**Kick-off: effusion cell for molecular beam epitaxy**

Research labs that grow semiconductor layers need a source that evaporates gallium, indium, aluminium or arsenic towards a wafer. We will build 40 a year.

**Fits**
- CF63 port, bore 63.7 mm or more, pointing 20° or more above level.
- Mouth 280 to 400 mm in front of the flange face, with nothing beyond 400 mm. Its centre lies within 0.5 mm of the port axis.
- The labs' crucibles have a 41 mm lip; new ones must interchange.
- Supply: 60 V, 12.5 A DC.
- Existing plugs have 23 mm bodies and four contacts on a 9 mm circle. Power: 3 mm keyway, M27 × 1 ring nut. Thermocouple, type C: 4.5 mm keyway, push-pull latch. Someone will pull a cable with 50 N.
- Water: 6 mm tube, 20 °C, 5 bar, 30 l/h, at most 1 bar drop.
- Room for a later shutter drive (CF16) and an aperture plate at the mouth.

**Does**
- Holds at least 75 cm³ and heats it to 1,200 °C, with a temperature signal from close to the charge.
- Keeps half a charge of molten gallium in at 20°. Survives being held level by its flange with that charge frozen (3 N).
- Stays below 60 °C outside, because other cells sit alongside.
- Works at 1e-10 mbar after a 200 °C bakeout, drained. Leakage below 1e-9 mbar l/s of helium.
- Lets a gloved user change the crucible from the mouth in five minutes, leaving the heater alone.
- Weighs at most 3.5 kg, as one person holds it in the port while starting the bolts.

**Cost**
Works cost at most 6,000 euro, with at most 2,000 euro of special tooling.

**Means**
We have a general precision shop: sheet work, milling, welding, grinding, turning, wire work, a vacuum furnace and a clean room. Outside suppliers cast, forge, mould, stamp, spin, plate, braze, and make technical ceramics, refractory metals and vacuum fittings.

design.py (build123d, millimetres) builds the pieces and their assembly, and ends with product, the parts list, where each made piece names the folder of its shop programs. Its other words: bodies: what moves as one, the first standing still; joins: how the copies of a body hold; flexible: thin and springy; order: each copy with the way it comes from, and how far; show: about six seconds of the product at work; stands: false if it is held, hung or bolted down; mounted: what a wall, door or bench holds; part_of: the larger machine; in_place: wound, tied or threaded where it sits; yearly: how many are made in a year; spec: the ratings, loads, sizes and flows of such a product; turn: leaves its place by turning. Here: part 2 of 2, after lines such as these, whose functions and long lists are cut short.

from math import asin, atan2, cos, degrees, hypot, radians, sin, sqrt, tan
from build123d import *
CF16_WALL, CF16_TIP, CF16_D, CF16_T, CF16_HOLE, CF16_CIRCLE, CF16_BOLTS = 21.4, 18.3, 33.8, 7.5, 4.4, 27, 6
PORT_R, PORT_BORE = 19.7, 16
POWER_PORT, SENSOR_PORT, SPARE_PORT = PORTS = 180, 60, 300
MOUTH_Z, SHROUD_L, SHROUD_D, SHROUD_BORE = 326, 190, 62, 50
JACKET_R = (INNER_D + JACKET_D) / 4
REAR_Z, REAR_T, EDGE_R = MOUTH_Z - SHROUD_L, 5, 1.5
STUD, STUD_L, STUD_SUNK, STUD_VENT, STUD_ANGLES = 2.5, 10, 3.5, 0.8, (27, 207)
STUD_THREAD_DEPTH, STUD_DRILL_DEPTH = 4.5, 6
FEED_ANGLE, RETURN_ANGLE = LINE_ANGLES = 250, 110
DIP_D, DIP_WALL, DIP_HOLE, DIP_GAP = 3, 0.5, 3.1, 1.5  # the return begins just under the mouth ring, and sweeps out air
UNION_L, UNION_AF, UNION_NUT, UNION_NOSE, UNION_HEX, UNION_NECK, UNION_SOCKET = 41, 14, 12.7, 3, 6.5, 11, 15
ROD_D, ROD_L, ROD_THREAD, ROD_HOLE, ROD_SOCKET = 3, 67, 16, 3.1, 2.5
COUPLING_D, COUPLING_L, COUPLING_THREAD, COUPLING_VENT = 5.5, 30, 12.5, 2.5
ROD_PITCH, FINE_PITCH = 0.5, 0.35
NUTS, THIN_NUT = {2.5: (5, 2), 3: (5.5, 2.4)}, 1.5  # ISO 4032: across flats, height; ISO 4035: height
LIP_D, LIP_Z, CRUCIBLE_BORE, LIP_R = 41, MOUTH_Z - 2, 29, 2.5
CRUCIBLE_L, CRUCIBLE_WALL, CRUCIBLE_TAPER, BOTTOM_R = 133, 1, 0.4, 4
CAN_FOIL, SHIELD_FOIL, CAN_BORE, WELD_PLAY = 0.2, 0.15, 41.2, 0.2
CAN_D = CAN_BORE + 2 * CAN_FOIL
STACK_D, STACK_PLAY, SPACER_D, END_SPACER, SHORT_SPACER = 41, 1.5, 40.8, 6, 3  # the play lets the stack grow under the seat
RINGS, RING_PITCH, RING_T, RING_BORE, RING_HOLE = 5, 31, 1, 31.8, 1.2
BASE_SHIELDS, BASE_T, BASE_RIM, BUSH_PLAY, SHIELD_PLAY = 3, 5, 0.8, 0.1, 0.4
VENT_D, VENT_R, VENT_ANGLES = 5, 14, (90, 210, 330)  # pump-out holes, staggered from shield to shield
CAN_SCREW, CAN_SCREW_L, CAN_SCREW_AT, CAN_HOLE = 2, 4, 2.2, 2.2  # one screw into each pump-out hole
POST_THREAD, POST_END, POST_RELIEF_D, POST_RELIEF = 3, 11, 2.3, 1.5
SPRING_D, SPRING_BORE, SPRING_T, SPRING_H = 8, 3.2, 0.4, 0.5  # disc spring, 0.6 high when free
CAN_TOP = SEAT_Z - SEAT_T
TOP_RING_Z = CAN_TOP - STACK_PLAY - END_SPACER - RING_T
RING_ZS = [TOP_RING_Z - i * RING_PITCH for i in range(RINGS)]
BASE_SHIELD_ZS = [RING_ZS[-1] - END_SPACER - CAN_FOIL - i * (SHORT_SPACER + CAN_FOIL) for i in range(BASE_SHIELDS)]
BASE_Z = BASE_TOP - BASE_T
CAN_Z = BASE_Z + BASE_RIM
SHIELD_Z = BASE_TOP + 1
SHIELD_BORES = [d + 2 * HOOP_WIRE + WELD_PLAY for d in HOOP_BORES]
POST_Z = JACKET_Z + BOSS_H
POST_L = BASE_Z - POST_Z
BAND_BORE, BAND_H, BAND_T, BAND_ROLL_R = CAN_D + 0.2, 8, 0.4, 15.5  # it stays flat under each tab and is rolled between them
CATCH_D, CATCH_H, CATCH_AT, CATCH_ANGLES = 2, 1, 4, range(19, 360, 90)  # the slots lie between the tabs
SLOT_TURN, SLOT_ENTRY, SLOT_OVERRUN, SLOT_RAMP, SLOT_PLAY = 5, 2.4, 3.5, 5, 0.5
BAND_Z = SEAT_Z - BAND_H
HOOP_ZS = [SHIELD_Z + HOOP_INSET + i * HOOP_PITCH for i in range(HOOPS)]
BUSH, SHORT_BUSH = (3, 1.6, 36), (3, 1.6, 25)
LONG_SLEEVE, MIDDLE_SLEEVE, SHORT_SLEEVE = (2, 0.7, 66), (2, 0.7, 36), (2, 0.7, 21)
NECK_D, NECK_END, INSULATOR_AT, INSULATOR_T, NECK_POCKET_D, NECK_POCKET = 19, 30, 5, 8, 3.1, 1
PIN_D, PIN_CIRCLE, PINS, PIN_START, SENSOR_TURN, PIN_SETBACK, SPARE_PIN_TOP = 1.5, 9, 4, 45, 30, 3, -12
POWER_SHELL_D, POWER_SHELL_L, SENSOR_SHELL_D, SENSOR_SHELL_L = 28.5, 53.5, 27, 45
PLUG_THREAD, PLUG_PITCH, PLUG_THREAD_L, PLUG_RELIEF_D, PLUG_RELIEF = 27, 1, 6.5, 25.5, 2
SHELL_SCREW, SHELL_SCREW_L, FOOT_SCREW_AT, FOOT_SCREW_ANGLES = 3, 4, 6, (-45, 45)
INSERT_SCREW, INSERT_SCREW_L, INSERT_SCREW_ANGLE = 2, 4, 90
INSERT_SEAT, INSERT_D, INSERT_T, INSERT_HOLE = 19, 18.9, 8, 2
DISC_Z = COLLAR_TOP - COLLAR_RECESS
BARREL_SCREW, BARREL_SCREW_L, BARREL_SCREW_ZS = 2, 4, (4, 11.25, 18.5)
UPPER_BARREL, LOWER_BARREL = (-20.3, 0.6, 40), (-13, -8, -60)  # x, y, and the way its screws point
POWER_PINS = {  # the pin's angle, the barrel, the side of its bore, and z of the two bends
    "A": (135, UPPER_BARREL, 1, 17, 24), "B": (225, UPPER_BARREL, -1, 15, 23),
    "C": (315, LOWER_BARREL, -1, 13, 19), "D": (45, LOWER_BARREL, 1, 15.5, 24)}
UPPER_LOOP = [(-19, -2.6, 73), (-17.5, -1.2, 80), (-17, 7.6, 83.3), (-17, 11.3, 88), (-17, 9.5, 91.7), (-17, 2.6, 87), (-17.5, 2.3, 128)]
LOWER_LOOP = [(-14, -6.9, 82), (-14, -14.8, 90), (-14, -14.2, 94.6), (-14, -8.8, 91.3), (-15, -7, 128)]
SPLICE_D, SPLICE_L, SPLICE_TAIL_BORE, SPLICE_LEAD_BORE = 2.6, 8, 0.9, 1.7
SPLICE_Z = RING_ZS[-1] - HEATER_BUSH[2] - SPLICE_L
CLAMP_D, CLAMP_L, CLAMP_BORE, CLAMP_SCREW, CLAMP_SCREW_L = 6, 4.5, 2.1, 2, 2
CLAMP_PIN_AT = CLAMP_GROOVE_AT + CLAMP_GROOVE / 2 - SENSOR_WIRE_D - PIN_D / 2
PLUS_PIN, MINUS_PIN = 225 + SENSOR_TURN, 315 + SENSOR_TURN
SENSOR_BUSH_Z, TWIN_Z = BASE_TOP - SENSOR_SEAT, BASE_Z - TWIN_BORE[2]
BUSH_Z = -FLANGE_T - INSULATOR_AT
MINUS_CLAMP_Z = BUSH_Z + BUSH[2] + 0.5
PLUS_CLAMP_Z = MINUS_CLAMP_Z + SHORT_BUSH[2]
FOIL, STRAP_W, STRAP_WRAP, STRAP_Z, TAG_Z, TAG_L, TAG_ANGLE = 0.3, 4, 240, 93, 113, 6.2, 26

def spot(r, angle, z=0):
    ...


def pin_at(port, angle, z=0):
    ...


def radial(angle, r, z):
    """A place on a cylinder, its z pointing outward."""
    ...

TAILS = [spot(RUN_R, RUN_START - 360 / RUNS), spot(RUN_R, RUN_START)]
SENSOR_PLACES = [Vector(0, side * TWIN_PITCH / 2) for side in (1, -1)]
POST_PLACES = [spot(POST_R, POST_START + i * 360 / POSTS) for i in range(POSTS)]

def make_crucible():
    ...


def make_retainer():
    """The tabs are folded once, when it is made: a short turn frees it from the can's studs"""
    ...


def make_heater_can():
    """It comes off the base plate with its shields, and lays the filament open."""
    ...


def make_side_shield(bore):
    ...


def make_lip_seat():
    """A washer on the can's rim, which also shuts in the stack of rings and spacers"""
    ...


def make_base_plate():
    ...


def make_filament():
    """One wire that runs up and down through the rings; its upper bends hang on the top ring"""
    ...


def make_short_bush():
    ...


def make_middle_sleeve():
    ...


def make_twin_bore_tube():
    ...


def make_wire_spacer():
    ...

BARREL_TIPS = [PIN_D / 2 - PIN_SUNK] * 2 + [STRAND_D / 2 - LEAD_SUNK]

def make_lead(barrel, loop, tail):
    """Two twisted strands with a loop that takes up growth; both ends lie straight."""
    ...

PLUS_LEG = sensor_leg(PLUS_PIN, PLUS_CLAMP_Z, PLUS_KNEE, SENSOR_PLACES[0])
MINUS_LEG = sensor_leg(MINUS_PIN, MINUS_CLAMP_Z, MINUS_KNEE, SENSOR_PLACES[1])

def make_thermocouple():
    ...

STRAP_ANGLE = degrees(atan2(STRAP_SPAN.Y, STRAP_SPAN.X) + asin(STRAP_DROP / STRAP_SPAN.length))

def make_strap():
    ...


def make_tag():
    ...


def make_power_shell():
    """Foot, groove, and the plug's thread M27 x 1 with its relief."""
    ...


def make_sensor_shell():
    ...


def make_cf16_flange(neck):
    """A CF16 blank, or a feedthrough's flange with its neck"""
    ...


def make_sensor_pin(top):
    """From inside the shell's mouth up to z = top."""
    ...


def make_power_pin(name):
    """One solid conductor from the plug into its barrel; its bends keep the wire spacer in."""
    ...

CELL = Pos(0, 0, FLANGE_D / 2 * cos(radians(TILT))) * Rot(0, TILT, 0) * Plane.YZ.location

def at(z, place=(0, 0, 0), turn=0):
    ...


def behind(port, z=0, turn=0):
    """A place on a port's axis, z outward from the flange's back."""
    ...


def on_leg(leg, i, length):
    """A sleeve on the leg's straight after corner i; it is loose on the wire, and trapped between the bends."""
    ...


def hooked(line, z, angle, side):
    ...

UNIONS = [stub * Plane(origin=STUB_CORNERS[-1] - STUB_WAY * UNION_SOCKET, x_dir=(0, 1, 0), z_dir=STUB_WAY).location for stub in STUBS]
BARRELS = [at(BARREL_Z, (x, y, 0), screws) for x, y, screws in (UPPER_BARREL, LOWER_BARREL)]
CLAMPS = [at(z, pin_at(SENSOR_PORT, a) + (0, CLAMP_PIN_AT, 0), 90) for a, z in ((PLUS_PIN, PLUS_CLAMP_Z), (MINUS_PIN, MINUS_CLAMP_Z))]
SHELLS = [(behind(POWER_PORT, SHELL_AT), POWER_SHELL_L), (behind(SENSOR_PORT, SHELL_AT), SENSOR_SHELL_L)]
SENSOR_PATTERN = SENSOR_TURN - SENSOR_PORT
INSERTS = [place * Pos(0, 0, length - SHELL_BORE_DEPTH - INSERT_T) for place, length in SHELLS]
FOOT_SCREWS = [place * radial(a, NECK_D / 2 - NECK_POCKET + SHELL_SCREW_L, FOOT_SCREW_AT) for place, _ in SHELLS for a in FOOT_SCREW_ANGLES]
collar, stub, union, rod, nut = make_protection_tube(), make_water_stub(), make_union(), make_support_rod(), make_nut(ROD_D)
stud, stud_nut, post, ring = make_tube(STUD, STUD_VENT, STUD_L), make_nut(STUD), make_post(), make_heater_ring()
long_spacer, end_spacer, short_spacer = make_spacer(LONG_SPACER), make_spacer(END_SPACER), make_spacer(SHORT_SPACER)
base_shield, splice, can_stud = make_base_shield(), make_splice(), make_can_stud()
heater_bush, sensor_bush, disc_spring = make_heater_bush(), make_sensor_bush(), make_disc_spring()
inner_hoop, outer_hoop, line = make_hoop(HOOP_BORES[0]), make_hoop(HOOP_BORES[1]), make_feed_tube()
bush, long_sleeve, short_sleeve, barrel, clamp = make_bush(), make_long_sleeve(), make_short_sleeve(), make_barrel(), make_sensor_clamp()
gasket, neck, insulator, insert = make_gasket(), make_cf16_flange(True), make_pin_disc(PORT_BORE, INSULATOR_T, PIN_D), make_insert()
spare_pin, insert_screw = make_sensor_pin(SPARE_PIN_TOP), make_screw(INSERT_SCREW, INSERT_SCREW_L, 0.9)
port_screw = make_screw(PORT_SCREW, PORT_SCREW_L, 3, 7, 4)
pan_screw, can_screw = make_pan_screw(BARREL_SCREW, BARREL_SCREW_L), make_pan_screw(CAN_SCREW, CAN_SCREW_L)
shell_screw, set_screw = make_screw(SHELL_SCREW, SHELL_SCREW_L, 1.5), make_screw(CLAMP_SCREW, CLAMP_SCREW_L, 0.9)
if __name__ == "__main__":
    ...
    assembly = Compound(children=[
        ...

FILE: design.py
        *[at(POST_Z, p) * post for p in POST_PLACES],  # Post
        *[at(REAR_Z, p) * Rot(180, 0, 0) * disc_spring for p in POST_PLACES],  # Disc spring
        *[at(REAR_Z - SPRING_H - NUTS[POST_THREAD][1], p) * nut for p in POST_PLACES],  # Post nut
        at(BASE_Z) * make_base_plate(),  # Base plate-1
        *[at(z + i % 2 * CAN_FOIL) * Rot(180 * i, 0, 0) * base_shield for i, z in enumerate(BASE_SHIELD_ZS, 1)],  # Base shield
        *[at(z - SHORT_SPACER) * short_spacer for z in BASE_SHIELD_ZS],  # Short spacer
        *[at(z) * end_spacer for z in (TOP_RING_Z + RING_T, RING_ZS[-1] - END_SPACER)],  # End spacer
        *[at(z) * ring for z in RING_ZS],  # Heater ring
        *[at(z + RING_T) * long_spacer for z in RING_ZS[1:]],  # Long spacer
        CELL * make_filament(),  # Filament-1
        at(CAN_Z) * make_heater_can(),  # Heater can-1
        *[CELL * radial(a, CAN_D / 2, CAN_Z + CAN_SCREW_AT) * can_screw for a in VENT_ANGLES],  # Can screw
        at(CAN_TOP) * make_lip_seat(),  # Lip seat-1
        *[CELL * radial(a, CAN_D / 2, BAND_Z + CATCH_AT) * can_stud for a in CATCH_ANGLES],  # Can stud
        *[at(z) * inner_hoop for z in HOOP_ZS],  # Inner hoop
        at(SHIELD_Z) * make_side_shield(SHIELD_BORES[0]),  # Inner shield-1
        *[at(z) * outer_hoop for z in HOOP_ZS],  # Outer hoop
        at(SHIELD_Z) * make_side_shield(SHIELD_BORES[1]),  # Outer shield-1
        at(LIP_Z) * make_crucible(),  # Crucible-1
        at(BAND_Z) * make_retainer(),  # Retainer-1
        *[at(SPLICE_Z + SPLICE_L, tail) * heater_bush for tail in TAILS],  # Heater bush
        *[at(SPLICE_Z, tail) * splice for tail in TAILS],  # Splice
        CELL * make_lead(UPPER_BARREL, UPPER_LOOP, TAILS[0]),  # Upper lead-1
        CELL * make_lead(LOWER_BARREL, LOWER_LOOP, TAILS[1]),  # Lower lead-1
        *[place * barrel for place in BARRELS],  # Barrel
        *[place * radial(0, r + BARREL_SCREW_L, z) * pan_screw for place in BARRELS for r, z in zip(BARREL_TIPS, BARREL_SCREW_ZS)],  # Barrel screw
        at(DISC_Z, spot(PORT_R, POWER_PORT)) * make_wire_spacer(),  # Wire spacer-1
        CELL * make_thermocouple(),  # Thermocouple wire-1
        *[at(SENSOR_BUSH_Z, p) * sensor_bush for p in SENSOR_PLACES],  # Sensor bush
        at(TWIN_Z) * make_twin_bore_tube(),  # Twin bore tube-1
        *[on_leg(leg, 3, SHORT_SLEEVE[2]) * short_sleeve for leg in (PLUS_LEG, MINUS_LEG)],  # Short sleeve
        *[on_leg(leg, i, LONG_SLEEVE[2]) * long_sleeve for leg, i in ((PLUS_LEG, 2), (MINUS_LEG, 2), (MINUS_LEG, 1))],  # Long sleeve
        on_leg(PLUS_LEG, 1, MIDDLE_SLEEVE[2]) * make_middle_sleeve(),  # Middle sleeve-1
        at(BUSH_Z, pin_at(SENSOR_PORT, PLUS_PIN)) * make_short_bush(),  # Short bush-1
        *[at(z, pin_at(SENSOR_PORT, a)) * bush for a, z in ((PLUS_PIN, BUSH_Z + SHORT_BUSH[2]), (MINUS_PIN, BUSH_Z))],  # Bush
        *[place * clamp for place in CLAMPS],  # Sensor clamp
        *[place * radial(0, PIN_D / 2 - CLAMP_PIN_AT + CLAMP_SCREW_L, CLAMP_L / 2) * set_screw for place in CLAMPS],  # Clamp screw
        hooked(RETURN_ANGLE, STRAP_Z, STRAP_ANGLE, 1) * make_strap(),  # Strap-1
        hooked(FEED_ANGLE, TAG_Z, TAG_ANGLE, -1) * make_tag(),  # Tag-1
        *[behind(a) * gasket for a in PORTS],  # Gasket
        behind(POWER_PORT) * neck,  # Power feedthrough-1
        behind(POWER_PORT, INSULATOR_AT) * insulator,  # Power insulator-1
        CELL * make_power_pin("A"),  # Power pin A-1
        CELL * make_power_pin("B"),  # Power pin B-1
        CELL * make_power_pin("C"),  # Power pin C-1
        CELL * make_power_pin("D"),  # Power pin D-1
        behind(SENSOR_PORT) * neck,  # Sensor feedthrough-1
        behind(SENSOR_PORT, INSULATOR_AT, SENSOR_PATTERN) * insulator,  # Sensor insulator-1
        at(0, pin_at(SENSOR_PORT, PLUS_PIN)) * make_sensor_pin(PLUS_CLAMP_Z + CLAMP_L),  # Plus pin-1
        at(0, pin_at(SENSOR_PORT, MINUS_PIN)) * make_sensor_pin(MINUS_CLAMP_Z + CLAMP_L),  # Minus pin-1
        *[at(0, pin_at(SENSOR_PORT, a + 180)) * spare_pin for a in (PLUS_PIN, MINUS_PIN)],  # Spare pin
        behind(SPARE_PORT) * make_cf16_flange(False),  # Blank flange-1
        *[behind(a, CF16_T) * Pos(spot(CF16_CIRCLE / 2, i * 360 / CF16_BOLTS)) * port_screw for a in PORTS for i in range(CF16_BOLTS)],  # Port screw
        SHELLS[0][0] * make_power_shell(),  # Power shell-1
        SHELLS[1][0] * make_sensor_shell(),  # Sensor shell-1
        *[place * Rot(0, 0, -turn) * insert for place, turn in zip(INSERTS, (0, SENSOR_PATTERN))],  # Insert
        *[place * shell_screw for place in FOOT_SCREWS],  # Shell screw
        *[place * radial(INSERT_SCREW_ANGLE, INSERT_D / 2 + INSERT_SCREW_L, INSERT_T / 2) * insert_screw for place in INSERTS],  # Insert screw
    ])


# ---------------------------------------------------------------- product
def point(place):
    return [round(v, 3) for v in place.position]


def way(place, direction=(0, 0, 1)):
    return [round(v, 6) for v in (place * Pos(direction)).position - place.position]


def copies(name, *numbers):
    return [f"{name}-{n}" for n in numbers]


def put(names, direction, travel=30):
    return {"put": [names] if isinstance(names, str) else names, "from": direction, "travel": travel}


def made(material, finish, *names, **more):
    return {name: {"folder": name.lower().replace(" ", "_"), "material": material, "finish": finish, **more} for name in names}


def thread(male, d, pitch, start, end):
    return {"male": male, "d": d, "pitch": pitch, "from": list(start), "to": list(end)}


FRONT, BACK = way(CELL), way(CELL, (0, 0, -1))
STEEL, TANTALUM, MOLYBDENUM, ALUMINA, PBN = "stainless steel 316L", "tantalum", "molybdenum", "ceramic Al2O3", "ceramic PBN"
BRIGHT, GREY, CREAM, WHITE = "stainless", "#77777c steel", "#eadfc4 ceramic", "#f1f1e4 ceramic"
POWER_UNIT = "electrical vacuum feedthrough CF16, 4 x 10 A, 0.5 kV, solid nickel conductors"
SENSOR_UNIT = "thermocouple vacuum feedthrough CF16, type C, 2 pairs"
# The leads are wire off the reel, which the fitter twists and loops by hand
LEAD = {"bought": "twisted tantalum lead wire 2 x 0.8", "material": TANTALUM, "finish": "#55555a steel", "flexible": True}

product = {
    "name": "Water-cooled effusion cell, CF63, 85 cm3",
    "yearly": 40,
    "part_of": "molecular beam epitaxy chamber",
    "stands": False,
    "mounted": ["Flange-1"],
    "pieces": {
        **made("stainless steel 316LN", BRIGHT, "Flange"),
        **made(STEEL, BRIGHT, "Protection tube", "Water stub", "Feed tube", "Dip tube", "Rear plate", "Inner tube", "Outer tube",
               "Barrel", "Sensor clamp", "Sensor shell"),
        **made(STEEL, BRIGHT, "Return tube", folder="feed_tube"),
        **made(STEEL, BRIGHT, "Mouth ring", threads=[
            thread(False, STUD, 0.45, spot(JACKET_R, a), spot(JACKET_R, a, -STUD_THREAD_DEPTH)) for a in STUD_ANGLES]),
        **made(STEEL, BRIGHT, "Support rod", threads=[thread(True, ROD_D, ROD_PITCH, (0, 0, ROD_L - ROD_THREAD), (0, 0, ROD_L))]),
        **made(STEEL, BRIGHT, "Fine rod", threads=[thread(True, ROD_D, FINE_PITCH, (0, 0, ROD_L - ROD_THREAD), (0, 0, ROD_L))]),
        **made(STEEL, BRIGHT, "Coupling", threads=[
            thread(False, ROD_D, pitch, (0, 0, z), (0, 0, z + COUPLING_THREAD))
            for z, pitch in ((0, ROD_PITCH), (COUPLING_L - COUPLING_THREAD, FINE_PITCH))]),
        **made(MOLYBDENUM, GREY, "Post", threads=[
            thread(True, POST_THREAD, 0.5, (0, 0, a), (0, 0, b))
            for a, b in ((-POST_END, -POST_RELIEF), (POST_L + POST_RELIEF, POST_L + BASE_T))]),
        **made(STEEL, BRIGHT, "Power shell", threads=[
            thread(True, PLUG_THREAD, PLUG_PITCH, (0, 0, POWER_SHELL_L - PLUG_THREAD_L), (0, 0, POWER_SHELL_L))]),
        **made(MOLYBDENUM, GREY, "Base plate", threads=[thread(False, POST_THREAD, 0.5, p, p + (0, 0, BASE_T)) for p in POST_PLACES]),
        **made(TANTALUM, GREY, "Base shield", "Short spacer", "End spacer", "Long spacer", "Heater can", "Can stud", "Lip seat",
               "Inner hoop", "Outer hoop", "Inner shield", "Outer shield", "Retainer", "Splice"),
        **made(TANTALUM, GREY, "Filament", flexible=True),
        **made(STEEL, GREY, "Strap", "Tag", flexible=True),
        **made(PBN, "#efefd8 ceramic", "Crucible"),
        **made(PBN, WHITE, "Heater ring", "Heater bush", "Sensor bush"),
        **made(ALUMINA, WHITE, "Wire spacer"),
        **made(ALUMINA, CREAM, "Bush", "Short bush", "Long sleeve", "Middle sleeve", "Short sleeve", "Twin bore tube"),
        **made("ceramic machinable", WHITE, "Insert"),
        "Upper lead": LEAD,
        "Lower lead": LEAD,
        "Thermocouple wire": {"bought": "bare wire thermocouple type C, 0.5 mm, 2300 C", "material": "tungsten", "finish": GREY, "flexible": True},
        "Power feedthrough": {"bought": POWER_UNIT, "material": "stainless steel 304L", "finish": BRIGHT, "grams": 50},
        "Power insulator": {"bought": POWER_UNIT, "material": ALUMINA, "finish": WHITE, "grams": 6},
        # the soft conductors come straight; they pass the wire spacer, and are then bent by hand toward their barrels
        **{f"Power pin {name}": {"bought": POWER_UNIT, "material": "nickel alloy 200", "finish": BRIGHT, "grams": 1.7, "flexible": True}
           for name in POWER_PINS},
        "Sensor feedthrough": {"bought": SENSOR_UNIT, "material": "stainless steel 304L", "finish": BRIGHT, "grams": 50},
        "Sensor insulator": {"bought": SENSOR_UNIT, "material": ALUMINA, "finish": WHITE, "grams": 6},
        **{name: {"bought": SENSOR_UNIT, "material": "nickel alloy 200", "finish": BRIGHT} for name in ("Plus pin", "Minus pin", "Spare pin")},
        "Blank flange": {"bought": "CF blank flange CF16, stainless", "material": "stainless steel 304L", "finish": BRIGHT, "grams": 45},
        "Gasket": {"bought": "CF copper gasket CF16", "material": "copper OFHC", "finish": "copper", "grams": 2.7},
        "Union": {"bought": "compression tube union 6 mm, stainless, 200 bar", "material": "stainless steel 316", "finish": BRIGHT, "grams": 36},
        "Disc spring": {"bought": "disc spring 8 x 3.2 x 0.4, nickel alloy, 180 N", "material": "nickel alloy 625", "finish": BRIGHT, "grams": 0.14},
        "Rim stud": {"bought": "vented threaded stud M2.5 x 10, A4", "material": "stainless steel 316", "finish": BRIGHT, "grams": 0.3,
                     "threads": [thread(True, STUD, 0.45, (0, 0, 0), (0, 0, STUD_L))]},
        "Can screw": {"bought": "ISO7045 M2x4", "material": MOLYBDENUM, "finish": GREY},
        **{name: {"bought": size, "material": "stainless steel 316", "finish": BRIGHT} for name, size in [
            ("Rim nut", "ISO4032 M2.5"), ("Lock nut", "ISO4032 M3"), ("Fine nut", "ISO4035 M3x0.35"), ("Post nut", "ISO4032 M3"),
            ("Port screw", "ISO4762 M4x14"), ("Barrel screw", "ISO7045 M2x4"), ("Clamp screw", "ISO4026 M2x2"),
            ("Shell screw", "ISO4026 M3x4"), ("Insert screw", "ISO4026 M2x4")]},
    },
    "bodies": {"cell": []},
    "joins": [
        # laser welds, helium tight wherever they part vacuum from water or air; the rods' seams leave a gap that vents their sockets
        *[[name, "Flange-1", "weld"] for name in copies("Protection tube", 1, 2, 3) + copies("Water stub", 1, 2) + ["Support rod-1"]],
        *[[name, "Rear plate-1", "weld"] for name in ("Feed tube-1", "Return tube-1", "Dip tube-1", "Inner tube-1", "Outer tube-1", "Fine rod-1")],
        ["Inner tube-1", "Mouth ring-1", "weld"], ["Outer tube-1", "Mouth ring-1", "weld"],
        ["Feed tube-1", "Water stub-1", "weld"], ["Return tube-1", "Water stub-2", "weld"],
        # laser spot welds; each shield is fast to the rear hoop only, and slides on the others as it grows
        *[[name, "Heater can-1", "weld"] for name in ("Lip seat-1", *copies("Can stud", 1, 2, 3, 4), *copies("Inner hoop", 1, 2, 3))],
        *[[name, "Inner shield-1", "weld"] for name in ("Inner hoop-1", *copies("Outer hoop", 1, 2, 3))], ["Outer hoop-1", "Outer shield-1", "weld"],
        ["Strap-1", "Return tube-1", "weld"], ["Tag-1", "Feed tube-1", "weld"],
        # each union's nut swages two ferrules onto its stub, and can be undone
        *[[f"Union-{n}", f"Water stub-{n}", "crimp"] for n in (1, 2)],
        # the splices run hot, so each is laser spot welded after it is crimped
        *[[f"Splice-{n}", name, "crimp"] for n, lead in ((1, "Upper lead-1"), (2, "Lower lead-1")) for name in ("Filament-1", lead)],
    ],
    "order": [
        {"put": ["Flange-1"]},
        put(copies("Protection tube", 1, 2, 3), FRONT),
        put(copies("Water stub", 1, 2), BACK),
        {"group": "shroud", "steps": [
            {"put": ["Rear plate-1"]},
            put("Inner tube-1", FRONT), put(["Feed tube-1", "Return tube-1"], BACK),  # these seams are leak tested while the jacket is open
            put("Dip tube-1", FRONT, SHROUD_L), put("Outer tube-1", FRONT, SHROUD_L), put("Mouth ring-1", FRONT),
            *[put(name, BACK) for name in ("Fine rod-1", "Fine nut-1", "Coupling-1")],
            {"group": "rod", "steps": [{"put": ["Support rod-1"]}, put("Lock nut-1", FRONT)]},  # the nut goes on over the threaded end
            put("@rod", BACK)]},
        put("@shroud", FRONT),  # drawn true; the welding fixture sets the mouth 0.25 toward the return tube, against sag and warmth
        put("Wire spacer-1", FRONT),
        put(copies("Gasket", 1, 2, 3), BACK),
        put(["Power feedthrough-1", "Power insulator-1", *[f"Power pin {name}-1" for name in POWER_PINS]], BACK, 130),
        put(["Sensor feedthrough-1", "Sensor insulator-1", "Plus pin-1", "Minus pin-1", *copies("Spare pin", 1, 2)], BACK, 130),
        put("Blank flange-1", BACK),
        put(copies("Port screw", *range(1, len(PORTS) * CF16_BOLTS + 1)), BACK),
        put(copies("Barrel", 1, 2), FRONT),
        put(["Short bush-1", "Bush-2"], FRONT, 70), put("Bush-1", FRONT, 50),
        put(copies("Sensor clamp", 1, 2), FRONT),
        {"group": "furnace", "steps": [
            {"put": ["Twin bore tube-1", *copies("Short sleeve", 1, 2), *copies("Long sleeve", 1, 2, 3), "Middle sleeve-1"]},
            put("Base plate-1", FRONT),
            put(copies("Heater bush", 1, 2) + copies("Sensor bush", 1, 2), FRONT),
            *[put(name, FRONT) for n in range(BASE_SHIELDS, 0, -1) for name in (f"Short spacer-{n}", f"Base shield-{n}")],
            {"put": ["Thermocouple wire-1"], "in_place": "threaded"},  # each leg is bent as its sleeves go on
            put("End spacer-2", FRONT),
            {"group": "heater", "steps": [  # on a mandrel, where both ends are open
                {"put": [f"Heater ring-{RINGS}"]},
                *[put(name, FRONT) for n in range(RINGS - 1, 0, -1) for name in (f"Long spacer-{n}", f"Heater ring-{n}")],
                {"put": ["Filament-1"], "in_place": "threaded"}]},
            put("@heater", FRONT, 50),
            put("End spacer-1", FRONT),
            {"group": "can", "steps": [
                {"put": ["Heater can-1"]},
                *[put(name, FRONT, SHROUD_L) for name in ("Lip seat-1", *copies("Inner hoop", 1, 2, 3))],
                *[put(f"Can stud-{i + 1}", way(CELL, spot(1, a))) for i, a in enumerate(CATCH_ANGLES)],
                *[put(name, FRONT, SHROUD_L) for name in ("Inner shield-1", *copies("Outer hoop", 1, 2, 3), "Outer shield-1")]]},
            put("@can", FRONT, SHROUD_L),
            *[put(f"Can screw-{i + 1}", way(CELL, spot(1, a))) for i, a in enumerate(VENT_ANGLES)],
            put(copies("Splice", 1, 2), BACK),
            put(["Upper lead-1", "Lower lead-1"], BACK),
            put(copies("Post", 1, 2, 3), BACK)]},
        put("@furnace", FRONT, MOUTH_Z),
        put(copies("Disc spring", 1, 2, 3), BACK), put(copies("Post nut", 1, 2, 3), BACK),
        *[put(copies("Barrel screw", *range(3 * n + 1, 3 * n + 4)), way(place, (1, 0, 0)), 8) for n, place in enumerate(BARRELS)],
        put(copies("Clamp screw", 1, 2), way(CLAMPS[0], (1, 0, 0))),
        {"put": ["Strap-1"], "in_place": "wound"}, {"put": ["Tag-1"], "in_place": "wound"},
        *[step for n, (name, (place, length)) in enumerate(zip(("Power shell", "Sensor shell"), SHELLS)) for step in (
            {"group": name, "steps": [{"put": [f"{name}-1"]}, put(f"Insert-{n + 1}", BACK),
                                      put(f"Insert screw-{n + 1}", way(place, spot(1, INSERT_SCREW_ANGLE)))]},
            put(f"@{name}", BACK, 70),
            *[put(f"Shell screw-{2 * n + i + 1}", way(place, spot(1, a))) for i, a in enumerate(FOOT_SCREW_ANGLES)])],
        *[put(f"Union-{n + 1}", way(place)) for n, place in enumerate(UNIONS)],
        put(copies("Rim stud", 1, 2), FRONT), put(copies("Rim nut", 1, 2), FRONT),
        put("Crucible-1", FRONT, CRUCIBLE_L + 10),
        {**put("Retainer-1", FRONT), "turn": {"at": point(CELL), "axis": BACK, "angle": round(degrees(asin(2 * SLOT_TURN / BAND_BORE)), 1)}},
    ],
    "show": [{"light": True, "seconds": 6}],
    "spec": {
        # the shroud asks for a port of 63.7 bore or more
        "mates": [["Flange-1", "CF63 flange", point(CELL), FRONT], ["Flange-1", "CF16 flange", point(behind(SPARE_PORT)), BACK],
                  ["Power shell-1", "M27x1"], ["Sensor shell-1", "plug socket 23"], ["Lip seat-1", "crucible lip 41"],
                  *[[name, "compression fitting 6"] for name in copies("Union", 1, 2)]],
        # the chamber's controller limits the current to 11 A, and cuts it on a broken thermocouple or a loss of water
        "vacuum": ["Flange-1"], "mbar": 1e-10, "bake_c": 250, "range_c": [200, 1400], "volts": 51, "watts": 565, "bar": 6,
        "wetted": [*copies("Union", 1, 2), *copies("Water stub", 1, 2), "Feed tube-1", "Return tube-1", "Dip tube-1", "Rear plate-1",
                   "Inner tube-1", "Outer tube-1", "Mouth ring-1"],
        "meets": ["water", "gallium vapour", "arsenic vapour"],
        "grams": 2900,
        "hot": {"Filament-1": 1650, "Crucible-1": 1400},
        "flows": [{"of": "water", "bar": 6, "in": point(UNIONS[0] * Pos(0, 0, UNION_L - 2)), "out": point(UNIONS[1] * Pos(0, 0, UNION_L - 2)),
                   "bore": DIP_D - 2 * DIP_WALL}],  # the dip tube is the narrowest; 30 l/h need about 0.25 bar
        # half full of gallium: molten with the mouth upward, 20 degrees or more above level; frozen when it is laid down
        "loads": [{"on": "Crucible-1", "newtons": 3, "way": direction} for direction in (BACK, [0, 0, -1])],
    },
}
